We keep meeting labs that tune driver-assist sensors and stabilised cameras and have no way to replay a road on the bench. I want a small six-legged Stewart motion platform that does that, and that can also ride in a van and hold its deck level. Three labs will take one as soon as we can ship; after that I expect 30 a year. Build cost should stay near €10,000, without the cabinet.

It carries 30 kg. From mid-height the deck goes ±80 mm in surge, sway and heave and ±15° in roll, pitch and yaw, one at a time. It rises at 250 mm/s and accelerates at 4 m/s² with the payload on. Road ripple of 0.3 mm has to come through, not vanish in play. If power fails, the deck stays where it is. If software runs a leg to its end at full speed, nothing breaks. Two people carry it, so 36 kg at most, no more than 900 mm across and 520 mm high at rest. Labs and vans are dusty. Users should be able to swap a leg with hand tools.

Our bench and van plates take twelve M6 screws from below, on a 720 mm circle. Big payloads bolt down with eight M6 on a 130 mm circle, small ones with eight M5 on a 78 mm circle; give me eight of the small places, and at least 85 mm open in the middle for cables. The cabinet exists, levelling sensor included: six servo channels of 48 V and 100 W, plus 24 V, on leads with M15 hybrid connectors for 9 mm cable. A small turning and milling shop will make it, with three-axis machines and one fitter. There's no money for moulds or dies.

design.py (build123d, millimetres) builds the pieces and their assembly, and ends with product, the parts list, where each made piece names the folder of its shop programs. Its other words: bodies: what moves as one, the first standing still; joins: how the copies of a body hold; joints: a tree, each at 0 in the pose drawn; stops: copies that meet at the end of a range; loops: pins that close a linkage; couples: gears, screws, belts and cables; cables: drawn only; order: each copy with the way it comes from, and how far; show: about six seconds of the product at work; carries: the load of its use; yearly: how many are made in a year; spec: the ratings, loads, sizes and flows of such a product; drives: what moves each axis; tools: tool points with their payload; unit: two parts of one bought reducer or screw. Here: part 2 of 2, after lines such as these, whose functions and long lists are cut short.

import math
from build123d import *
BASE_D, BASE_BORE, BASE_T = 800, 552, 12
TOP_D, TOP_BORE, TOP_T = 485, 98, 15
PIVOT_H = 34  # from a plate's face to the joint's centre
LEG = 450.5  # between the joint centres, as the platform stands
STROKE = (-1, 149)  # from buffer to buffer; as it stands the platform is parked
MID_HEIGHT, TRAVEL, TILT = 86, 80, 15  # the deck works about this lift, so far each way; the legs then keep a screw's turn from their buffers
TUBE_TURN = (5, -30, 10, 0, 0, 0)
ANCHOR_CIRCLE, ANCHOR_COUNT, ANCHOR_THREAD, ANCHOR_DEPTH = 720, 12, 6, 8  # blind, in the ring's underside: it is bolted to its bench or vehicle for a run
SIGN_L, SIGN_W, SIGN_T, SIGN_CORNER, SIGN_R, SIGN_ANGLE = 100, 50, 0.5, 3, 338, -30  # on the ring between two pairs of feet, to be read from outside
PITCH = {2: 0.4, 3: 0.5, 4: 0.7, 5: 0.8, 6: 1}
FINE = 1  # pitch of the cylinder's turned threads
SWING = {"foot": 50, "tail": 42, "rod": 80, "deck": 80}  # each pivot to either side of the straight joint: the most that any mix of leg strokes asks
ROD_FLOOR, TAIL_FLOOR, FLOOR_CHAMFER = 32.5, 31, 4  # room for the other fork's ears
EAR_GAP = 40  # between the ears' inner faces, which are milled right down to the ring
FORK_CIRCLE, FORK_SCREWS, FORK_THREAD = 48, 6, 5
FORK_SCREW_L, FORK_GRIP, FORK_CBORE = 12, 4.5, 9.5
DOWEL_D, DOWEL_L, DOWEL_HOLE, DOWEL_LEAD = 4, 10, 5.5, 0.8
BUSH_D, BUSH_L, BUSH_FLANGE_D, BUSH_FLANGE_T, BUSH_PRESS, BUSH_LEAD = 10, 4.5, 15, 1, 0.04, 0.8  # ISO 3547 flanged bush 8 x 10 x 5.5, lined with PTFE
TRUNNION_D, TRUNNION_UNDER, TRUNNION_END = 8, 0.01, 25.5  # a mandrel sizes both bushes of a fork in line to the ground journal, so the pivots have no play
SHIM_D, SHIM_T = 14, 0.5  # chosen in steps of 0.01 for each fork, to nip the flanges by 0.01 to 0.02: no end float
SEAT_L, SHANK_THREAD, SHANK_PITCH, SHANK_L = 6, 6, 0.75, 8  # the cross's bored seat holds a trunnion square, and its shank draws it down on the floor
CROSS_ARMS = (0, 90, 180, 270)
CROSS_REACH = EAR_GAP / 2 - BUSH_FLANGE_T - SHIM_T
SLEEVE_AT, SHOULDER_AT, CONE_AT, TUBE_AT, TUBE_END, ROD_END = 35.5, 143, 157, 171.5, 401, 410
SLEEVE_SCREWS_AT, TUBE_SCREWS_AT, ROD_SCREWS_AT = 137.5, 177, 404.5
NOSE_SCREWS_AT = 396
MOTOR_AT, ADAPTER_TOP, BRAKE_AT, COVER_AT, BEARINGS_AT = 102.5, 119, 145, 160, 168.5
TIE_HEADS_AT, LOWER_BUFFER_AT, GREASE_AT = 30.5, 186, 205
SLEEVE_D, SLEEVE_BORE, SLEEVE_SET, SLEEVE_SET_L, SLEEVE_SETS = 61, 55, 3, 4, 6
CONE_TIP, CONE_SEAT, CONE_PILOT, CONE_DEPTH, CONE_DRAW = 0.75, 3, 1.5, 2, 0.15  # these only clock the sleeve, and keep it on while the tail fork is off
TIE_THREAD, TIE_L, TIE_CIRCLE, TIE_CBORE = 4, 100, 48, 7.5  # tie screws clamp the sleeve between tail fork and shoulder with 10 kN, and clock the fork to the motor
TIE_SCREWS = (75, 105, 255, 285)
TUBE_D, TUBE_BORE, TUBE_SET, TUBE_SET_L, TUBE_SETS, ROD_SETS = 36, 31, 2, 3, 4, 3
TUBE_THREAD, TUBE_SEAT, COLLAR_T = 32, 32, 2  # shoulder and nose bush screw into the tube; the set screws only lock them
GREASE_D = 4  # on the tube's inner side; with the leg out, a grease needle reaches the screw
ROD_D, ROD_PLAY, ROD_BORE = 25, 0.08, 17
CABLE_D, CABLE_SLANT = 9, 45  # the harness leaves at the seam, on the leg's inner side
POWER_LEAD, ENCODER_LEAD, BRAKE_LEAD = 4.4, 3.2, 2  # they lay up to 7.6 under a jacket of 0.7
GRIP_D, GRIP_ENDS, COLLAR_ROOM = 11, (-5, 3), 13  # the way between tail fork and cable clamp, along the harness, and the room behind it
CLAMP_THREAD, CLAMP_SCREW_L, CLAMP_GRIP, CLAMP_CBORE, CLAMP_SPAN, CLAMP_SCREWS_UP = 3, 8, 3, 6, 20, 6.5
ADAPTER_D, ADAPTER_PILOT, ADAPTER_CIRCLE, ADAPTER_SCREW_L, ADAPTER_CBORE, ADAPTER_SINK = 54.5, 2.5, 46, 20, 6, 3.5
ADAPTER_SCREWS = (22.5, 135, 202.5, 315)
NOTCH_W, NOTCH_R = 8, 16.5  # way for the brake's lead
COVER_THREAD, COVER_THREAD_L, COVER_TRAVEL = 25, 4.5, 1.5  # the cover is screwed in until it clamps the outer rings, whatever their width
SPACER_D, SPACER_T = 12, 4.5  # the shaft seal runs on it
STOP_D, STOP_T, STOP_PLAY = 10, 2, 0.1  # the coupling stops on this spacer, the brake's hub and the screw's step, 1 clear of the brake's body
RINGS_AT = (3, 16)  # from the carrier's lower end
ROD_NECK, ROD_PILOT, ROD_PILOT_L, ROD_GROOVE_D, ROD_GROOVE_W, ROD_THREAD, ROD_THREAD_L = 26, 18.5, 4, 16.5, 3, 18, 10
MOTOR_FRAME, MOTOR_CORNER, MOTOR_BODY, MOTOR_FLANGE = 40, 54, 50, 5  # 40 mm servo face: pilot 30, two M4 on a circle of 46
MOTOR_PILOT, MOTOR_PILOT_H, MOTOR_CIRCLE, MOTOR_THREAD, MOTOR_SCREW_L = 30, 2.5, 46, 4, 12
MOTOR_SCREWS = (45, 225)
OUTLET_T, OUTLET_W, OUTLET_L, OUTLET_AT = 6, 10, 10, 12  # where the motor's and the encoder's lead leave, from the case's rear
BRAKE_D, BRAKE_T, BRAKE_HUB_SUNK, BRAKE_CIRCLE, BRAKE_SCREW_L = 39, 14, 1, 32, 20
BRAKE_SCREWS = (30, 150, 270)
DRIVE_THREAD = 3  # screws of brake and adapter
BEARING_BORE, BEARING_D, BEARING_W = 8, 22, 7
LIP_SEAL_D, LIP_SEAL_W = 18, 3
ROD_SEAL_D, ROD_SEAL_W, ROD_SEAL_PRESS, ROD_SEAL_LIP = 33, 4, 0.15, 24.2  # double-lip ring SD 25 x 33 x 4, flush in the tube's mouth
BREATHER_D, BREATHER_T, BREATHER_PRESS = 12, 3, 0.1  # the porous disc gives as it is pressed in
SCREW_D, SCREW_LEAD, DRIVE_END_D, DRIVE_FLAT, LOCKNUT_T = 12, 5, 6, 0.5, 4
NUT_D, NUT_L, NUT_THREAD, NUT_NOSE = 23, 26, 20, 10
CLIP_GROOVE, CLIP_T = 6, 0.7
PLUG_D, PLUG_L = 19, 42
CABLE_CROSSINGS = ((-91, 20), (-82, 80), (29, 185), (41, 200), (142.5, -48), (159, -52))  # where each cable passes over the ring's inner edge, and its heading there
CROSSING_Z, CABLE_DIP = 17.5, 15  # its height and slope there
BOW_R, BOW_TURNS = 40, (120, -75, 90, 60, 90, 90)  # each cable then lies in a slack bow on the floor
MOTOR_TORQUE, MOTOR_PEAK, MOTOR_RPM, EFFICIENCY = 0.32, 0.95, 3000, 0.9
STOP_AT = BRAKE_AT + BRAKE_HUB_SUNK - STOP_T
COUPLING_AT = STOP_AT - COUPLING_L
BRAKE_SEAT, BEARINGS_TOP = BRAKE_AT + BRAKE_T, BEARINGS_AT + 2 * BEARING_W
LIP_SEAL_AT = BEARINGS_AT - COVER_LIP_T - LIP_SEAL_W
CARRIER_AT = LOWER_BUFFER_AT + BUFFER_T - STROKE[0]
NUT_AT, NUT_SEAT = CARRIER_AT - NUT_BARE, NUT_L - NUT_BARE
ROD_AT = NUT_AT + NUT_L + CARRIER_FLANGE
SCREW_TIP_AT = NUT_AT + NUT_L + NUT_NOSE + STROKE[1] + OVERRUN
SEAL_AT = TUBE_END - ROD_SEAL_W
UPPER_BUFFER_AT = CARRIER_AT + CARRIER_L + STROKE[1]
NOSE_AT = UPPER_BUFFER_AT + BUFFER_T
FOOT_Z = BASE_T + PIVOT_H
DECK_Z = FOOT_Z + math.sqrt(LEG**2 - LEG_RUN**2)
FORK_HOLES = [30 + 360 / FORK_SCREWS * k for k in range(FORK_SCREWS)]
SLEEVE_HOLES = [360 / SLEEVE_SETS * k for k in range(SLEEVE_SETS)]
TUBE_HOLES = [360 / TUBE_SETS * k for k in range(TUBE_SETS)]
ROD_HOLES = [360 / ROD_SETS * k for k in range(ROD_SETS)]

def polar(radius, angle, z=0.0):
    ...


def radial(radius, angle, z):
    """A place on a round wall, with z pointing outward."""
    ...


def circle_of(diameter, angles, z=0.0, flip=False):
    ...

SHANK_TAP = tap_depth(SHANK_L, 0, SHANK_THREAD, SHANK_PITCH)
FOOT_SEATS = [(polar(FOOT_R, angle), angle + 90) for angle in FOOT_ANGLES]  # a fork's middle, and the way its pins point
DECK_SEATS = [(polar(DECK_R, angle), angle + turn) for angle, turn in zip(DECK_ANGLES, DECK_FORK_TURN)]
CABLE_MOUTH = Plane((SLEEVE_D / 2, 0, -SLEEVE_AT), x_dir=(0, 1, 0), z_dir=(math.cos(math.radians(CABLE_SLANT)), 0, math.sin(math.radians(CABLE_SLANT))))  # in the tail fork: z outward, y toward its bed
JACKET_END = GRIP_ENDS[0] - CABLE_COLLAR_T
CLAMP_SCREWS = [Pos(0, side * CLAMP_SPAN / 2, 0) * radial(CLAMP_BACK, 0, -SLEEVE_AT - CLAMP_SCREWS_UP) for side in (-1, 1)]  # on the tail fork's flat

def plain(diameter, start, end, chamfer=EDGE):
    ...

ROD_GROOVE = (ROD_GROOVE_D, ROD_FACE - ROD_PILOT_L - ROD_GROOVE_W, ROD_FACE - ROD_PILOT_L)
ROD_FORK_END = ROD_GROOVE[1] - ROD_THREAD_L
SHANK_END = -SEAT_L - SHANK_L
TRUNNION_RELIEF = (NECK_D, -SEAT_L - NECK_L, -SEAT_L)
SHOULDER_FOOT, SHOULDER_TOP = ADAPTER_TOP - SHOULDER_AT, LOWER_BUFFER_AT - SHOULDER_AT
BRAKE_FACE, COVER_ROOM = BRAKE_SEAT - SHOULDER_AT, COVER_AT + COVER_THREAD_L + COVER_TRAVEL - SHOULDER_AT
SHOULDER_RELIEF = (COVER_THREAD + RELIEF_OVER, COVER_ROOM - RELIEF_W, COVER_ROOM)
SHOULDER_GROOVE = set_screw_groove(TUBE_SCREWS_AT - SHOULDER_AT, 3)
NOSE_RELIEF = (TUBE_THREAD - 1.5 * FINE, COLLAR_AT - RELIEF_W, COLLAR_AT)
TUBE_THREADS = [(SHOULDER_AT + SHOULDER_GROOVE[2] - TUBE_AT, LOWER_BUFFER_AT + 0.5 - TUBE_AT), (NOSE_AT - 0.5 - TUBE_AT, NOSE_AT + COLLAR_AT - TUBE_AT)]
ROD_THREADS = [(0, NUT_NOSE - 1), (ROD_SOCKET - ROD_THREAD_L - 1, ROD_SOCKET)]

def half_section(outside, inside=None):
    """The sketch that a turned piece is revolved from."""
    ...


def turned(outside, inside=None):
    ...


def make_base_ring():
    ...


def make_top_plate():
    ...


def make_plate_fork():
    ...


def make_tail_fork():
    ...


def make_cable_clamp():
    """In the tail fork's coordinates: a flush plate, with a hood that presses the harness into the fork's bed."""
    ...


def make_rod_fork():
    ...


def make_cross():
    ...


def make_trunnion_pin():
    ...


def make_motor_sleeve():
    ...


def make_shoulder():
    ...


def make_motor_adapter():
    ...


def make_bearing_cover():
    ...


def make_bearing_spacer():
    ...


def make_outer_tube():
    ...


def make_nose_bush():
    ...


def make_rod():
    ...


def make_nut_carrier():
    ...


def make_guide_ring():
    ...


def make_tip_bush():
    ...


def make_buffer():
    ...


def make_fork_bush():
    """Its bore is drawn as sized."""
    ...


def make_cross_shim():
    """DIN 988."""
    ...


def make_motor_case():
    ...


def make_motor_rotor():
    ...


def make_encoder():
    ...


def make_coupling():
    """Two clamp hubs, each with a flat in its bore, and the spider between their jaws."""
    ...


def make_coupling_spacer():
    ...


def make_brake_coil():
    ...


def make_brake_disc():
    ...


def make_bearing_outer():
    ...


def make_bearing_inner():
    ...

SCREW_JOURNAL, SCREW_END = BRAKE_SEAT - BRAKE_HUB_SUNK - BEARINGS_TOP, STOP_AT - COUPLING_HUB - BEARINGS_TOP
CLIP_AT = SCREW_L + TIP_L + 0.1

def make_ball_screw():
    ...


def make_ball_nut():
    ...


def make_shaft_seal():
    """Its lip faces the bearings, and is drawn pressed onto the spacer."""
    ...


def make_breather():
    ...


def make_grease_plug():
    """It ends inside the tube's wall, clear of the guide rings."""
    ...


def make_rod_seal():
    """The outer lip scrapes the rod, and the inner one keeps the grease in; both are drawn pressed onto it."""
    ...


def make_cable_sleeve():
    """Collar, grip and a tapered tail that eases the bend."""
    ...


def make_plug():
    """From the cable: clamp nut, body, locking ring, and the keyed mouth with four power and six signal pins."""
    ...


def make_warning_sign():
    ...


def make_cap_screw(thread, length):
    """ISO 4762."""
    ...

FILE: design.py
def make_set_screw(thread, length, tip=None):
    """ISO 4026, or with a tip ISO 4027."""
    with BuildPart() as screw:
        revolve(half_section([(thread, -length, (thread - tip) / 2 if tip else 0.12 * thread), (thread, 0)]), Axis.Z)
        with BuildSketch():
            RegularPolygon({2: 0.9, 3: 1.5}[thread] / 2, 6, major_radius=False)
        extrude(amount=-0.39 * thread, mode=Mode.SUBTRACT)
    return screw.part


def make_dowel():
    return turned(plain(DOWEL_D, 0, DOWEL_L, 0.4))


def make_locknut():
    """ISO 4035, M8 x 1."""
    with BuildPart() as nut:
        with BuildSketch():
            RegularPolygon(6.5, 6, major_radius=False)
            Circle(BEARING_BORE / 2, mode=Mode.SUBTRACT)
        extrude(amount=LOCKNUT_T)
    return nut.part


def make_clip():
    """DIN 6799."""
    with BuildPart() as clip:
        with BuildSketch():
            Circle(CLIP_GROOVE)
            Circle(CLIP_GROOVE / 2, mode=Mode.SUBTRACT)
            Rectangle(CLIP_GROOVE, 0.88 * CLIP_GROOVE, align=(Align.MIN, Align.CENTER), mode=Mode.SUBTRACT)
        extrude(amount=CLIP_T)
    return clip.part


# ---------------------------------------------------------------- where things stand
def square_to(a, b, toward):
    way = a.cross(b).normalized()
    return way if way.dot(toward) > 0 else -way


def along_bow(crossing, turn, height, dip=0.0):
    """Where a cable lies, and which way it heads, once it has turned so far from the ring's edge."""
    angle, heading = crossing
    radius = math.copysign(BOW_R, turn)
    spot = polar(BASE_BORE / 2, angle, height) + polar(radius, heading + 90) - polar(radius, heading + 90 + turn)
    return Plane(spot, x_dir=polar(1, heading + turn + 90), z_dir=polar(1, heading + turn, -math.tan(math.radians(dip))))


UP = Vector(0, 0, 1)
FEET = [Plane(middle + UP * FOOT_Z, x_dir=polar(1, turn), z_dir=UP) for middle, turn in FOOT_SEATS]
DECK_FORKS = [Plane(middle + UP * DECK_Z, x_dir=polar(1, turn), z_dir=-UP) for middle, turn in DECK_SEATS]
AXES = [(deck.origin - foot.origin).normalized() for foot, deck in zip(FEET, DECK_FORKS)]
CYLINDERS = [Plane(foot.origin, x_dir=square_to(axis, foot.x_dir, -foot.origin), z_dir=axis) for foot, axis in zip(FEET, AXES)]  # x points into the ring
RODS = [Plane(foot.origin, x_dir=square_to(axis, deck.x_dir, UP), z_dir=axis) for foot, deck, axis in zip(FEET, DECK_FORKS, AXES)]
TUBES = [Plane(leg.location * Rot(0, 0, turn)) for leg, turn in zip(CYLINDERS, TUBE_TURN)]
TAILS = [Plane(leg.origin, x_dir=leg.x_dir, z_dir=-leg.z_dir) for leg in CYLINDERS]
ROD_FORKS = [rod.offset(LEG) for rod in RODS]
JOINTS = [*zip(FEET, TAILS), *zip(DECK_FORKS, ROD_FORKS)]  # plate fork and leg fork of the twelve universal joints
CROSSES = [Plane(plate.origin, x_dir=plate.x_dir, z_dir=plate.x_dir.cross(leg.x_dir)) for plate, leg in JOINTS]
MOUTHS = [Plane(tail.location * CABLE_MOUTH.location) for tail in TAILS]
CROSSINGS = [along_bow(crossing, 0, CROSSING_Z, CABLE_DIP) for crossing in CABLE_CROSSINGS]
BOWS = [along_bow(crossing, turn / 2, PLUG_D / 2 + (CROSSING_Z - PLUG_D / 2) / 3, CABLE_DIP / 2) for crossing, turn in zip(CABLE_CROSSINGS, BOW_TURNS)]
PLUGS = [along_bow(crossing, turn, PLUG_D / 2) for crossing, turn in zip(CABLE_CROSSINGS, BOW_TURNS)]


def on(frames, z=0.0):
    return [frame.location * Pos(0, 0, z) for frame in frames]


def each(frames, places):
    return [frame.location * place for frame in frames for place in places]


def at_ears(radius):
    return each([fork for joint in JOINTS for fork in joint], [radial(radius, angle, 0) for angle in (0, 180)])


def copies(piece, places):
    return [place * piece for place in places]


if __name__ == "__main__":
    small_set_screw = make_set_screw(TUBE_SET, TUBE_SET_L)
    bearing_places = [Pos(0, 0, BEARINGS_AT + BEARING_W * k) for k in range(2)]
    assembly = Compound(children=[
        Pos(0, 0, 0) * make_base_ring(),  # Base ring-1
        Pos(polar(SIGN_R, SIGN_ANGLE, BASE_T)) * Rot(0, 0, SIGN_ANGLE + 90) * make_warning_sign(),  # Warning sign-1
        Pos(0, 0, DECK_Z + PIVOT_H) * make_top_plate(),  # Top plate-1
        *copies(make_plate_fork(), on(FEET + DECK_FORKS)),  # Plate fork
        *copies(make_cap_screw(FORK_THREAD, FORK_SCREW_L), each(FEET + DECK_FORKS, circle_of(FORK_CIRCLE, FORK_HOLES, -PIVOT_H - FORK_GRIP, flip=True))),  # Fork screw
        *copies(make_dowel(), each(FEET + DECK_FORKS, circle_of(FORK_CIRCLE, (0, 180), -PIVOT_H - DOWEL_L / 2))),  # Dowel
        *copies(make_cross(), on(CROSSES)),  # Cross
        *copies(make_fork_bush(), at_ears(EAR_GAP / 2)),  # Fork bush
        *copies(make_cross_shim(), at_ears(CROSS_REACH)),  # Cross shim
        *copies(make_trunnion_pin(), at_ears(CROSS_REACH)),  # Trunnion pin
        *copies(make_tail_fork(), on(TAILS)),  # Tail fork
        *copies(make_cable_sleeve(), on(MOUTHS)),  # Cable sleeve
        *copies(make_cable_clamp(), on(TAILS)),  # Cable clamp
        *copies(make_cap_screw(CLAMP_THREAD, CLAMP_SCREW_L), each(TAILS, [place * Pos(0, 0, CLAMP_GRIP) for place in CLAMP_SCREWS])),  # Clamp screw
        *copies(make_cap_screw(TIE_THREAD, TIE_L), each(CYLINDERS, circle_of(TIE_CIRCLE, TIE_SCREWS, TIE_HEADS_AT, flip=True))),  # Tie screw
        *copies(make_motor_sleeve(), on(CYLINDERS, SLEEVE_AT)),  # Motor sleeve
        *copies(make_set_screw(SLEEVE_SET, SLEEVE_SET_L, CONE_TIP), each(CYLINDERS, [radial(SLEEVE_D / 2, angle, SLEEVE_SCREWS_AT) for angle in SLEEVE_HOLES])),  # Sleeve set screw
        *copies(make_motor_case(), on(CYLINDERS, MOTOR_AT)),  # Motor stator
        *copies(make_motor_rotor(), on(CYLINDERS, MOTOR_AT)),  # Motor rotor
        *copies(make_encoder(), on(CYLINDERS, MOTOR_AT - MOTOR_BODY)),  # Motor encoder
        *copies(make_cap_screw(MOTOR_THREAD, MOTOR_SCREW_L), each(CYLINDERS, circle_of(MOTOR_CIRCLE, MOTOR_SCREWS, MOTOR_AT - MOTOR_FLANGE, flip=True))),  # Motor screw
        *copies(make_motor_adapter(), on(CYLINDERS, MOTOR_AT)),  # Motor adapter
        *copies(make_cap_screw(DRIVE_THREAD, ADAPTER_SCREW_L), each(CYLINDERS, circle_of(ADAPTER_CIRCLE, ADAPTER_SCREWS, MOTOR_AT + ADAPTER_SINK, flip=True))),  # Adapter screw
        *copies(make_coupling(), on(CYLINDERS, COUPLING_AT)),  # Coupling
        *copies(make_coupling_spacer(), on(CYLINDERS, STOP_AT)),  # Coupling spacer
        *copies(make_brake_coil(), on(CYLINDERS, BRAKE_AT)),  # Brake coil
        *copies(make_brake_disc(), on(CYLINDERS, BRAKE_AT)),  # Brake disc
        *copies(make_cap_screw(DRIVE_THREAD, BRAKE_SCREW_L), each(CYLINDERS, circle_of(BRAKE_CIRCLE, BRAKE_SCREWS, BRAKE_AT, flip=True))),  # Brake screw
        *copies(make_bearing_cover(), on(CYLINDERS, COVER_AT)),  # Bearing cover
        *copies(make_shaft_seal(), on(CYLINDERS, LIP_SEAL_AT)),  # Shaft seal
        *copies(make_locknut(), on(CYLINDERS, BEARINGS_AT - SPACER_T - LOCKNUT_T)),  # Locknut
        *copies(make_bearing_spacer(), on(CYLINDERS, BEARINGS_AT - SPACER_T)),  # Bearing spacer
        *copies(make_bearing_outer(), each(CYLINDERS, bearing_places)),  # Bearing outer ring
        *copies(make_bearing_inner(), each(CYLINDERS, bearing_places)),  # Bearing inner ring
        *copies(make_shoulder(), on(CYLINDERS, SHOULDER_AT)),  # Shoulder
        *copies(make_ball_screw(), on(CYLINDERS, BEARINGS_TOP)),  # Ball screw
        *copies(make_tip_bush(), on(CYLINDERS, SCREW_TIP_AT)),  # Tip bush
        *copies(make_clip(), on(CYLINDERS, BEARINGS_TOP + CLIP_AT)),  # Tip clip
        *copies(make_outer_tube(), on(TUBES, TUBE_AT)),  # Outer tube
        *copies(small_set_screw, each(TUBES, [radial(TUBE_D / 2, angle, z) for z in (TUBE_SCREWS_AT, NOSE_SCREWS_AT) for angle in TUBE_HOLES])),  # Tube set screw
        *copies(make_grease_plug(), each(TUBES, [radial(TUBE_D / 2, 0, GREASE_AT)])),  # Grease plug
        *copies(make_buffer(), each(CYLINDERS, [Pos(0, 0, LOWER_BUFFER_AT), Pos(0, 0, UPPER_BUFFER_AT)])),  # Buffer
        *copies(make_nose_bush(), each(TUBES, [Pos(0, 0, NOSE_AT) * Rot(0, 0, 180 / TUBE_SETS)])),  # Nose bush
        *copies(make_rod_seal(), on(CYLINDERS, SEAL_AT)),  # Rod seal
        *copies(make_ball_nut(), on(RODS, NUT_AT)),  # Ball nut
        *copies(make_nut_carrier(), on(RODS, CARRIER_AT)),  # Nut carrier
        *copies(make_guide_ring(), each(RODS, [Pos(0, 0, CARRIER_AT + z) for z in RINGS_AT])),  # Guide ring
        *copies(make_rod(), on(RODS, ROD_AT)),  # Rod
        *copies(small_set_screw, each(RODS, [radial(ROD_GROOVE_D / 2 + TUBE_SET_L, angle, ROD_SCREWS_AT) for angle in ROD_HOLES])),  # Rod set screw
        *copies(make_rod_fork(), on(ROD_FORKS)),  # Rod fork
        *copies(make_breather(), on(ROD_FORKS, -ROD_FLOOR - BREATHER_T)),  # Breather
        *copies(make_plug(), on(PLUGS)),  # Plug
    ])


# ---------------------------------------------------------------- the product
LEGS = range(6)


def named(piece, owner, count=1):
    """The copies of a piece that belong to one leg, or to one of the twelve joints."""
    return [f"{piece}-{owner * count + k + 1}" for k in range(count)]


def one(piece, owner):
    return named(piece, owner)[0]


def several(owner, counts):
    return [copy for piece, count in counts.items() for copy in named(piece, owner, count)]


def xyz(vector):
    return [round(value, 5) for value in vector]


def plate_fork_copies(joint):
    return several(joint, {"Plate fork": 1, "Fork screw": FORK_SCREWS, "Dowel": 2}) + named("Fork bush", 2 * joint, 2)


def leg_bodies(leg):
    cylinder = {"Tail fork": 1, "Cable sleeve": 1, "Cable clamp": 1, "Clamp screw": 2, "Tie screw": len(TIE_SCREWS), "Motor sleeve": 1, "Sleeve set screw": SLEEVE_SETS, "Motor stator": 1, "Motor encoder": 1,
                "Motor screw": 2, "Motor adapter": 1, "Adapter screw": 4, "Brake coil": 1, "Brake screw": 3, "Bearing cover": 1, "Shaft seal": 1, "Bearing outer ring": 2, "Shoulder": 1,
                "Outer tube": 1, "Tube set screw": 2 * TUBE_SETS, "Grease plug": 1, "Buffer": 2, "Nose bush": 1, "Rod seal": 1}
    screw = {"Ball screw": 1, "Motor rotor": 1, "Coupling": 1, "Coupling spacer": 1, "Brake disc": 1, "Locknut": 1, "Bearing spacer": 1, "Bearing inner ring": 2, "Tip bush": 1, "Tip clip": 1}
    rod = {"Rod": 1, "Ball nut": 1, "Nut carrier": 1, "Guide ring": 2, "Rod set screw": ROD_SETS, "Rod fork": 1, "Breather": 1}
    cross = {"Cross": 1, "Cross shim": 4, "Trunnion pin": 4}
    return {f"lower cross {leg + 1}": several(leg, cross),
            f"cylinder {leg + 1}": several(leg, cylinder) + named("Fork bush", 2 * leg + 1, 2),
            f"screw {leg + 1}": several(leg, screw),
            f"rod {leg + 1}": several(leg, rod) + named("Fork bush", 2 * (leg + 6) + 1, 2),
            f"upper cross {leg + 1}": several(leg + 6, cross)}


def leg_joins(leg):
    forks = {2 * leg: one("Plate fork", leg), 2 * leg + 1: one("Tail fork", leg), 2 * leg + 12: one("Plate fork", leg + 6), 2 * leg + 13: one("Rod fork", leg)}
    lower_buffer, upper_buffer = named("Buffer", leg, 2)
    return [*[[bush, fork, "press"] for k, fork in forks.items() for bush in named("Fork bush", k, 2)],
            *[[dowel, one("Plate fork", joint), "press"] for joint in (leg, leg + 6) for dowel in named("Dowel", joint, 2)],  # m6 in H7 is only a light drive fit
            *[[shim, one("Cross", joint), "glue"] for joint in (leg, leg + 6) for shim in named("Cross shim", joint, 4)],  # so that they are captive, and slide on the flanges' lining
            *[[ring, one("Nut carrier", leg), "snap"] for ring in named("Guide ring", leg, 2)],
            [one("Coupling", leg), one("Ball screw", leg), "clamp"], [one("Coupling", leg), one("Motor rotor", leg), "clamp"],
            [lower_buffer, one("Shoulder", leg), "glue"], [upper_buffer, one("Nose bush", leg), "glue"],
            [one("Shaft seal", leg), one("Bearing cover", leg), "press"], [one("Breather", leg), one("Rod fork", leg), "press"], [one("Grease plug", leg), one("Outer tube", leg), "press"],
            [one("Rod seal", leg), one("Outer tube", leg), "press"]]


def hinge(name, fixed, moves, frame, way):
    return {"name": name, "type": "hinge", "on": fixed, "moves": moves, "at": xyz(frame.origin), "axis": xyz(way)}


def pivot(kind, n, fixed, moves, fork, straight, drawn):
    """A pin of a universal joint; as drawn it has already turned from the one direction to the other."""
    turned_by = math.degrees(math.atan2(straight.cross(drawn).dot(fork.x_dir), straight.dot(drawn)))
    return {**hinge(f"{kind} pivot {n}", fixed, moves, fork, fork.x_dir), "range": [round(side * SWING[kind] - turned_by) for side in (-1, 1)]}


def cross_normal(joint):
    return square_to(JOINTS[joint][0].x_dir, JOINTS[joint][1].x_dir, UP)


def leg_joints(leg):
    n, cylinder = leg + 1, CYLINDERS[leg]
    return [pivot("foot", n, "base", f"lower cross {n}", FEET[leg], UP, cross_normal(leg)),
            pivot("tail", n, f"lower cross {n}", f"cylinder {n}", cylinder, cross_normal(leg), AXES[leg]),
            hinge(f"motor {n}", f"cylinder {n}", f"screw {n}", cylinder.offset(BEARINGS_AT + BEARING_W), cylinder.z_dir),
            {"name": f"leg {n}", "type": "turn-slide", "on": f"cylinder {n}", "moves": f"rod {n}", "at": xyz(cylinder.offset(NOSE_AT).origin), "axis": xyz(cylinder.z_dir), "range": list(STROKE)},
            pivot("rod", n, f"rod {n}", f"upper cross {n}", ROD_FORKS[leg], AXES[leg], cross_normal(leg + 6))]


def put(names, way=None, travel=0):
    step = {"put": [names] if isinstance(names, str) else names}
    return step if way is None else {**step, "from": xyz(way), "travel": travel}


def group(name, steps, way, travel):
    return [{"group": name, "steps": steps}, put("@" + name, way, travel)]


def put_radially(names, frame, angles, travel=15):
    return [put(name, frame.x_dir.rotate(Axis((0, 0, 0), frame.z_dir), angle), travel) for name, angle in zip(names, angles)]


def put_bushes(fork, frame):
    """Each bush comes in between the ears, and is pressed outward."""
    return [{"put": [bush], "path": [xyz(frame.x_dir * -side * (BUSH_L + 2)), xyz(frame.z_dir * 30)]} for bush, side in zip(named("Fork bush", fork, 2), (1, -1))]


def joint_steps(joint):
    """A plate fork with its shimmed cross is built aside, and hung between the leg's ears. Each trunnion finds its seat through the bush, and gets 4 N m; two of them free a leg's end."""
    plate, leg = JOINTS[joint]
    trunnions, shims = named("Trunnion pin", joint, 4), named("Cross shim", joint, 4)
    cross = [put(one("Cross", joint)), *put_radially(shims[:2], plate, (0, 180), 5), *put_radially(shims[2:], leg, (0, 180), 5)]
    steps = [put(one("Plate fork", joint)), put(named("Dowel", joint, 2), -plate.z_dir, 15), *put_bushes(2 * joint, plate),
             *group(f"cross {joint + 1}", cross, plate.z_dir, 45), *put_radially(trunnions[:2], plate, (0, 180), 30)]
    return [*group(f"joint {joint + 1}", steps, leg.z_dir, 60), *put_radially(trunnions[2:], leg, (0, 180), 30)]


def leg_steps(leg):
    """Every thread gets medium thread locker; screw, bearings, nose bush, seal lips and rod get grease. The lined fork bushes run dry."""
    n, cylinder, rod = leg + 1, CYLINDERS[leg], RODS[leg]
    up, down = cylinder.z_dir, -cylinder.z_dir
    own = lambda piece: one(piece, leg)
    bearings = list(zip(named("Bearing outer ring", leg, 2), named("Bearing inner ring", leg, 2)))
    lower_buffer, upper_buffer = named("Buffer", leg, 2)
    rings, tube_screws = named("Guide ring", leg, 2), named("Tube set screw", leg, 2 * TUBE_SETS)
    carrier = [put(own("Nut carrier")), put(rings[0], down, 15), put(rings[1], up, 15)]
    nose = [put(own("Nose bush")), put(upper_buffer, down, 10)]
    tube = [put(own("Outer tube")), *group(f"nose {n}", nose, up, 35), *put_radially(tube_screws[TUBE_SETS:], TUBES[leg], TUBE_HOLES), put(own("Grease plug"), TUBES[leg].x_dir, 10)]
    rod_fork = [put(own("Rod fork")), put(own("Breather"), up, 50), *put_bushes(2 * leg + 13, ROD_FORKS[leg])]
    cover = [put(own("Bearing cover")), put(own("Shaft seal"), down, 15)]
    tail = [put(own("Tail fork")), *put_bushes(2 * leg + 1, TAILS[leg])]
    return [put(own("Shoulder")), put(list(bearings[1]), down, 60), put(list(bearings[0]), down, 55),
            put([own("Ball screw"), own("Ball nut")], up, 60), *group(f"cover {n}", cover, down, 45), put(own("Bearing spacer"), down, 45), put(own("Locknut"), down, 40),
            put([own("Brake coil"), own("Brake disc")], down, 35), put(named("Brake screw", leg, 3), down, 45),
            put(own("Coupling spacer"), down, 20), put(own("Coupling"), down, 20),  # pushed home, and clamped through the shoulder's upper key hole
            put(own("Motor adapter"), down, 20), put(named("Adapter screw", leg, 4), down, 45),
            put([own("Motor stator"), own("Motor rotor"), own("Motor encoder")], down, 30), put(named("Motor screw", leg, 2), down, 80),  # the other hub is then clamped through the lower one
            put(own("Motor sleeve"), down, 110),  # the harness is finished in the open; the sleeve passes over its plug, and takes it in the notch
            *put_radially(named("Sleeve set screw", leg, SLEEVE_SETS), cylinder, SLEEVE_HOLES),
            *group(f"tail {n}", tail, down, 25), put(named("Tie screw", leg, len(TIE_SCREWS)), down, 130),  # the fork goes in straight; 2 N m each
            put(own("Cable sleeve"), cylinder.x_dir - MOUTHS[leg].z_dir * 0.5, 20),  # it comes on the harness
            put(own("Cable clamp"), cylinder.x_dir, 20), put(named("Clamp screw", leg, 2), cylinder.x_dir, 20),
            put(lower_buffer, up, 215), *group(f"carrier {n}", carrier, up, 200), put(own("Tip bush"), up, 20), put(own("Tip clip"), -cylinder.x_dir, 20),
            put(own("Rod"), up, 180),  # 15 N m between the rod's flats and the nut's
            *group(f"tube {n}", tube, up, 245), *put_radially(tube_screws[:TUBE_SETS], TUBES[leg], TUBE_HOLES), put(own("Rod seal"), up, 20),
            *group(f"rod fork {n}", rod_fork, up, 25),  # with the rod run out: 15 N m between its flats and a bar across the ears
            *put_radially(named("Rod set screw", leg, ROD_SETS), rod, ROD_HOLES),
            *joint_steps(leg), *joint_steps(leg + 6)]


def cable(diameter, finish, *points):
    return {"d": diameter, "finish": finish, "through": [[body, xyz(frame.from_local_coords(spot)), xyz(frame.from_local_coords(way) - frame.origin)] for body, frame, spot, way in points]}


def leg_cables(leg):
    """The leads of motor, encoder and brake run down into one harness, which is clamped in the tail fork and lies in a slack bow between leg and plug."""
    body, frame, mouth = f"cylinder {leg + 1}", CYLINDERS[leg], MOUTHS[leg]
    inside = lambda x, y, z: (body, frame, (x, y, z), (0, 0, 1))
    along = lambda owner, place, z=0: (owner, place, (0, 0, z), (0, 0, 1))
    from_jacket = lambda across, toward_bed: (body, mouth, (across, toward_bed, JACKET_END), (0, 0, -1))
    outlet_x, rear = (MOTOR_FRAME + OUTLET_T) / 2, MOTOR_AT - MOTOR_BODY
    outlet_z, beside, in_notch = rear + OUTLET_AT, OUTLET_W / 2 + BRAKE_LEAD, NOTCH_R + BRAKE_LEAD
    return [cable(CABLE_D, "black rubber", *[along(body, mouth, z) for z in (JACKET_END, GRIP_ENDS[1])], *[along("base", places[leg]) for places in (CROSSINGS, BOWS, PLUGS)]),
            cable(POWER_LEAD, "red plastic", from_jacket(1.3, -0.9), inside(outlet_x - 0.7, -1.5, rear - 1), inside(outlet_x, -2.5, outlet_z)),
            cable(ENCODER_LEAD, "grey plastic", from_jacket(-1.8, 1.3), inside(outlet_x - 1.3, 2.5, rear - 1), inside(outlet_x, 2.5, outlet_z)),
            cable(BRAKE_LEAD, "yellow plastic", from_jacket(-1.8, -2), inside(outlet_x + 1.5, 4, rear), inside(outlet_x - 1, beside, outlet_z), inside(outlet_x - 1, beside, outlet_z + OUTLET_L),
                  inside(outlet_x - 1, 0, MOTOR_AT), inside(in_notch, 0, ADAPTER_TOP - 2), inside(in_notch, 0, BRAKE_AT))]


def pose(seconds, surge=0, sway=0, heave=MID_HEIGHT, roll=0, pitch=0, yaw=0):
    """Inverse kinematics: the six leg travels that put the deck there."""
    deck = Pos(surge, sway, DECK_Z + heave) * Rot(roll, pitch, yaw)
    travels = [((deck * Pos(middle)).position - foot.origin).length - LEG for (middle, _), foot in zip(DECK_SEATS, FEET)]
    return {"move": {f"leg {k + 1}.slide": round(travel, 2) for k, travel in enumerate(travels)}, "seconds": seconds}


def made(folder, material, finish, **more):
    return {"folder": folder, "material": material, "finish": finish, **more}


def axial_thread(male, diameter, start, end, pitch=FINE):
    return {"male": male, "d": diameter, "pitch": pitch, "from": xyz((0, 0, start)), "to": xyz((0, 0, end))}

def arm_thread(angle):
    ends = [xyz(polar(CROSS_REACH - SEAT_L - depth, angle)) for depth in (0, SHANK_TAP)]
    return {"male": False, "d": SHANK_THREAD, "pitch": SHANK_PITCH, "from": ends[0], "to": ends[1]}


ALUMINIUM, BLACK, CLEAR_ANODISED = "aluminium 6061-T6", "#151517 anodised aluminium", "#d6d2c8 anodised aluminium"
MOTOR = "servo motor 40 mm 48 V 100 W 0.32 N m 3000 rpm, shaft 8 x 25 with flat, with battery-less multi-turn absolute encoder and screened leads"
BRAKE = "spring-applied brake 24 V 4 W 0.32 N m, 39 x 14"
BEARING = "angular contact ball bearing 708, 8 x 22 x 7, 30 degrees, paired with light preload"
BALL_SCREW = "ball screw 12 x 5 C7, ends machined, with nose nut M20 x 1, preloaded by oversize balls, flats 19"
THRUST = 2 * math.pi * EFFICIENCY / (SCREW_LEAD / 1000)  # newtons for each N m of the motor

product = {
    "name": "Six-axis Stewart motion platform",
    "yearly": 30,
    "pieces": {
        "Base ring": made("base_ring", ALUMINIUM, CLEAR_ANODISED),
        "Top plate": made("top_plate", ALUMINIUM, CLEAR_ANODISED),
        "Plate fork": made("plate_fork", ALUMINIUM, BLACK),
        "Tail fork": made("tail_fork", ALUMINIUM, BLACK),
        "Rod fork": made("rod_fork", ALUMINIUM, BLACK, threads=[axial_thread(True, ROD_THREAD, ROD_FORK_END, ROD_GROOVE[1])]),
        "Cross": made("cross", "alloy steel 42CrMo4", "#8c8a85 nickel", threads=[arm_thread(angle) for angle in CROSS_ARMS]),
        "Trunnion pin": made("trunnion_pin", "case-hardening steel 16MnCr5", "steel", threads=[axial_thread(True, SHANK_THREAD, SHANK_END, TRUNNION_RELIEF[1], SHANK_PITCH)]),
        "Cable clamp": made("cable_clamp", "PA12", "#151517 plastic"),
        "Motor sleeve": made("motor_sleeve", ALUMINIUM, BLACK),
        "Shoulder": made("shoulder", ALUMINIUM, BLACK, threads=[axial_thread(True, TUBE_THREAD, SHOULDER_TOP, SHOULDER_GROOVE[2]), axial_thread(False, COVER_THREAD, BRAKE_FACE, SHOULDER_RELIEF[1])]),
        "Motor adapter": made("motor_adapter", ALUMINIUM, "aluminium"),
        "Bearing cover": made("bearing_cover", ALUMINIUM, "aluminium", threads=[axial_thread(True, COVER_THREAD, COVER_THREAD_L, 0)]),
        "Bearing spacer": made("bearing_spacer", "stainless steel 303", "stainless steel"),
        "Outer tube": made("outer_tube", ALUMINIUM, "#05568a anodised aluminium", threads=[axial_thread(False, TUBE_THREAD, *span) for span in TUBE_THREADS]),
        "Nose bush": made("nose_bush", "phosphor bronze", "bronze", threads=[axial_thread(True, TUBE_THREAD, 0, NOSE_RELIEF[1])]),
        "Rod": made("rod", "steel C45", "chrome", threads=[axial_thread(False, thread, *span) for thread, span in zip((NUT_THREAD, ROD_THREAD), ROD_THREADS)]),
        "Nut carrier": made("nut_carrier", ALUMINIUM, "aluminium"),
        "Guide ring": made("guide_ring", "acetal (POM)", "white plastic", flexible=True),
        "Tip bush": made("tip_bush", "acetal (POM)", "white plastic"),
        "Buffer": made("buffer", "TPU", "#c9a13a plastic"),
        "Fork bush": {"bought": "flanged plain bush ISO 3547, 8 x 10 x 5.5, bronze-backed, PTFE-lined", "material": "phosphor bronze", "finish": "bronze", "grams": 2},
        "Cross shim": {"bought": f"precision shim ring {TRUNNION_D} x {SHIM_D} x {SHIM_T}, hardened, in steps of 0.01", "material": "stainless spring steel 301", "finish": "stainless steel", "grams": 0.4},
        "Motor stator": {"bought": MOTOR, "material": "aluminium", "finish": "dark grey paint", "grams": 310},
        "Motor rotor": {"bought": MOTOR, "material": "steel", "finish": "steel", "grams": 75},
        "Motor encoder": {"bought": MOTOR, "material": "PBT-GF30", "finish": "black plastic", "grams": 35},
        "Coupling": {"bought": "backlash-free jaw coupling 20 x 24, clamp hubs with D bores 6 and 8, 5 N m, 2.7 N m by the smaller clamp alone", "material": "aluminium", "finish": "aluminium", "grams": 17},
        "Coupling spacer": {"bought": f"precision spacer ring {DRIVE_END_D} x {STOP_D} x {STOP_T}", "material": "stainless steel 303", "finish": "stainless steel", "grams": 0.8},
        "Brake coil": {"bought": BRAKE, "material": "steel", "finish": "zinc steel", "grams": 95},
        "Brake disc": {"bought": BRAKE, "material": "steel", "finish": "blackened steel", "grams": 12},
        "Bearing outer ring": {"bought": BEARING, "material": "steel", "finish": "steel", "grams": 8},
        "Bearing inner ring": {"bought": BEARING, "material": "steel", "finish": "steel", "grams": 4},
        "Ball screw": {"bought": BALL_SCREW, "material": "steel", "finish": "steel", "grams": 175, "threads": [axial_thread(True, BEARING_BORE, SCREW_JOURNAL, BEARINGS_AT - SPACER_T + 1.5 * FINE - BEARINGS_TOP)]},
        "Ball nut": {"bought": BALL_SCREW, "material": "steel", "finish": "steel", "grams": 70, "threads": [axial_thread(True, NUT_THREAD, NUT_L + NUT_NOSE, NUT_L)]},
        "Rod seal": {"bought": f"double-lip wiper seal SD {ROD_D} x {ROD_SEAL_D} x {ROD_SEAL_W}, for sliding and turning rods", "material": "TPU", "finish": "black rubber", "grams": 1.3},
        "Shaft seal": {"bought": f"rotary shaft seal {SPACER_D} x {LIP_SEAL_D} x {LIP_SEAL_W}", "material": "rubber NBR", "finish": "black rubber", "grams": 1},
        "Breather": {"bought": f"porous vent disc {BREATHER_D} x {BREATHER_T}, sintered PE, 100 um", "material": "HDPE", "finish": "black plastic", "grams": 0.2},
        "Grease plug": {"bought": f"blanking plug for a {GREASE_D} mm hole", "material": "rubber NBR", "finish": "black rubber", "grams": 0.1},
        "Cable sleeve": {"bought": f"cable grommet sleeve with collar, for {CABLE_D} mm", "material": "rubber CR", "finish": "black rubber", "grams": 0.7},
        "Plug": {"bought": "M15 hybrid servo cable plug, keyed, screened, with locking ring and clamp for a 9 mm cable, 63 V, 4 poles of 14 A and 6 of 3.6 A", "material": "zinc", "finish": "black plastic", "grams": 30},
        "Warning sign": {"bought": f"self-adhesive aluminium sign {SIGN_L} x {SIGN_W} x {SIGN_T}, printed: Tighten all {ANCHOR_COUNT} M{ANCHOR_THREAD} screws before switching on. A loose platform can walk off its bench.",
                         "material": "aluminium", "finish": "yellow paint", "grams": 7},
        "Fork screw": {"bought": f"ISO4762 M{FORK_THREAD}x{FORK_SCREW_L}", "finish": "blackened steel"},
        "Tie screw": {"bought": f"ISO4762 M{TIE_THREAD}x{TIE_L}", "finish": "blackened steel"},
        "Clamp screw": {"bought": f"ISO4762 M{CLAMP_THREAD}x{CLAMP_SCREW_L}", "finish": "blackened steel"},
        "Motor screw": {"bought": f"ISO4762 M{MOTOR_THREAD}x{MOTOR_SCREW_L}"},
        "Adapter screw": {"bought": f"ISO4762 M{DRIVE_THREAD}x{ADAPTER_SCREW_L}"},
        "Brake screw": {"bought": f"ISO4762 M{DRIVE_THREAD}x{BRAKE_SCREW_L}"},
        "Sleeve set screw": {"bought": f"cone point set screw ISO 4027 M{SLEEVE_SET} x {SLEEVE_SET_L}", "material": "stainless steel 304", "finish": "stainless steel", "grams": 0.12,
                             "threads": [axial_thread(True, SLEEVE_SET, 0, (SLEEVE_SET - CONE_TIP) / 2 - SLEEVE_SET_L, PITCH[SLEEVE_SET])]},
        "Tube set screw": {"bought": f"ISO4026 M{TUBE_SET}x{TUBE_SET_L}", "finish": "blackened steel"},
        "Rod set screw": {"bought": f"ISO4026 M{TUBE_SET}x{TUBE_SET_L}", "finish": "blackened steel"},
        "Dowel": {"bought": f"ISO2338 {DOWEL_D}x{DOWEL_L}"},
        "Locknut": {"bought": f"ISO4035 M{BEARING_BORE}x{FINE}"},
        "Tip clip": {"bought": f"DIN6799 {CLIP_GROOVE}"},
    },
    "bodies": {"base": ["Base ring-1", "Warning sign-1"],
               **{name: members for leg in LEGS for name, members in leg_bodies(leg).items()},
               "deck": ["Top plate-1", *[copy for leg in LEGS for copy in plate_fork_copies(leg + 6)]]},
    "joins": [["Warning sign-1", "Base ring-1", "glue"], *[join for leg in LEGS for join in leg_joins(leg)]],
    "joints": [*[joint for leg in LEGS for joint in leg_joints(leg)], pivot("deck", 1, "upper cross 1", "deck", DECK_FORKS[0], cross_normal(6), UP)],
    "loops": [{"between": [f"upper cross {leg + 1}", "deck"], "at": xyz(DECK_FORKS[leg].from_local_coords((side * (EAR_GAP + BUSH_L) / 2, 0, 0))), "axis": xyz(DECK_FORKS[leg].x_dir)}
              for leg in LEGS[1:] for side in (1, -1)],  # a trunnion in each ear of the other five deck forks; they have the range of deck pivot 1
    # The buffers are the only hard stops: with any legs right in and the others right out, every fork still swings clear.
    "stops": [{"joint": f"leg {leg + 1}.slide", "at": end, "between": [one("Nut carrier", leg), buffer]} for leg in LEGS for end, buffer in zip(STROKE, named("Buffer", leg, 2))],
    # A degree of twist between rod and cylinder also moves the nut 0.014 mm, which the controller takes off
    "couples": [{"follows": f"motor {leg + 1}", "drive": f"leg {leg + 1}.slide", "ratio": -360 / SCREW_LEAD, "between": [one("Ball screw", leg), one("Ball nut", leg)], "unit": True} for leg in LEGS],
    "drives": [{"joint": f"leg {leg + 1}.slide", "by": [one("Motor stator", leg), one("Motor rotor", leg)], "rated": math.floor(MOTOR_TORQUE * THRUST), "peak": math.floor(MOTOR_PEAK * THRUST),
                "speed": MOTOR_RPM / 60 * SCREW_LEAD, "brake": True} for leg in LEGS],
    "tools": [{"on": "Top plate-1", "at": [0, 0, DECK_Z + PIVOT_H + TOP_T], "payload_kg": 30}],
    "carries": [{"on": ["Top plate-1"], "newtons": 300}],
    # The cabinet stands apart, with the mains, its fuses, the controller's and drives' boards and a guard switch; its six extension leads lock onto the plugs.
    # 48 V, 18 A rated and 54 A peak in all -> two DC contactors in series (80 A at 60 V DC each, with mirror contacts) -> six servo drives with safe torque off, each 3 A rated and 9 A peak
    #   -> the plug's 14 A pins -> red lead (U, V, W and earth, 0.5 mm2, screened, unbroken) -> motor.
    # On the drives' side of the contactors a shunt regulator opens at 54 V into 2.2 ohms (200 W, 1.3 kW peak, with a thermal switch): a loaded down stroke gives back 62 J at 110 W.
    # 24 V, 1 A in all: two contacts of the stop relay in series -> each drive's brake contact, with its varistor -> two signal pins -> yellow lead (2 x 0.14 mm2) -> brake coil, 0.17 A.
    # 5 V, 0.25 A from each drive's encoder port -> four signal pins -> grey lead (supply and RS-485 pair, 4 x 0.14 mm2, in a screen of their own, bonded to the plug's shell) -> encoder.
    # The stop button drops that monitored two-channel relay, which switches only 24 V, under 2 A: both safe-torque-off inputs of every drive, both contactors' coils and the brakes' supply.
    #   So no motor has torque, the 48 V is broken twice, and all six brakes close; each holds 450 N. The relay resets only while both mirror contacts are closed.
    # The encoders keep their count without power, and each drive holds travel limits of its own, whatever the controller commands. After service a leg creeps onto
    #   both buffers at a tenth of its torque; its zero is taken only if they lie the stroke apart.
    "cables": [lead for leg in LEGS for lead in leg_cables(leg)],
    "order": [put("Base ring-1"), put("Warning sign-1", UP, 10),
              *[step for leg in LEGS for step in (put(one("Plug", leg), UP, 10), *group(f"leg {leg + 1}", leg_steps(leg), UP, 20), put(named("Fork screw", leg, FORK_SCREWS), -UP, 25))],
              put("Top plate-1", UP, 30), put([screw for leg in LEGS for screw in named("Fork screw", leg + 6, FORK_SCREWS)], UP, 30)],
    "show": [pose(0.6), pose(0.5, roll=TILT), pose(0.6, pitch=TILT), pose(0.6, roll=-TILT), pose(0.6, pitch=-TILT), pose(0.5, yaw=TILT), pose(0.5, yaw=-TILT),
             pose(0.5, surge=TRAVEL), pose(0.5, sway=TRAVEL), pose(0.6, heave=MID_HEIGHT + TRAVEL), pose(0.9, heave=MID_HEIGHT - TRAVEL)],
    "spec": {"grams": 32000, "size": [BASE_D, BASE_D, round(DECK_Z + PIVOT_H + TOP_T)], "volts": 48, "watts": 600, "mates": [["Base ring-1", f"PCD {ANCHOR_CIRCLE}"]]},
}
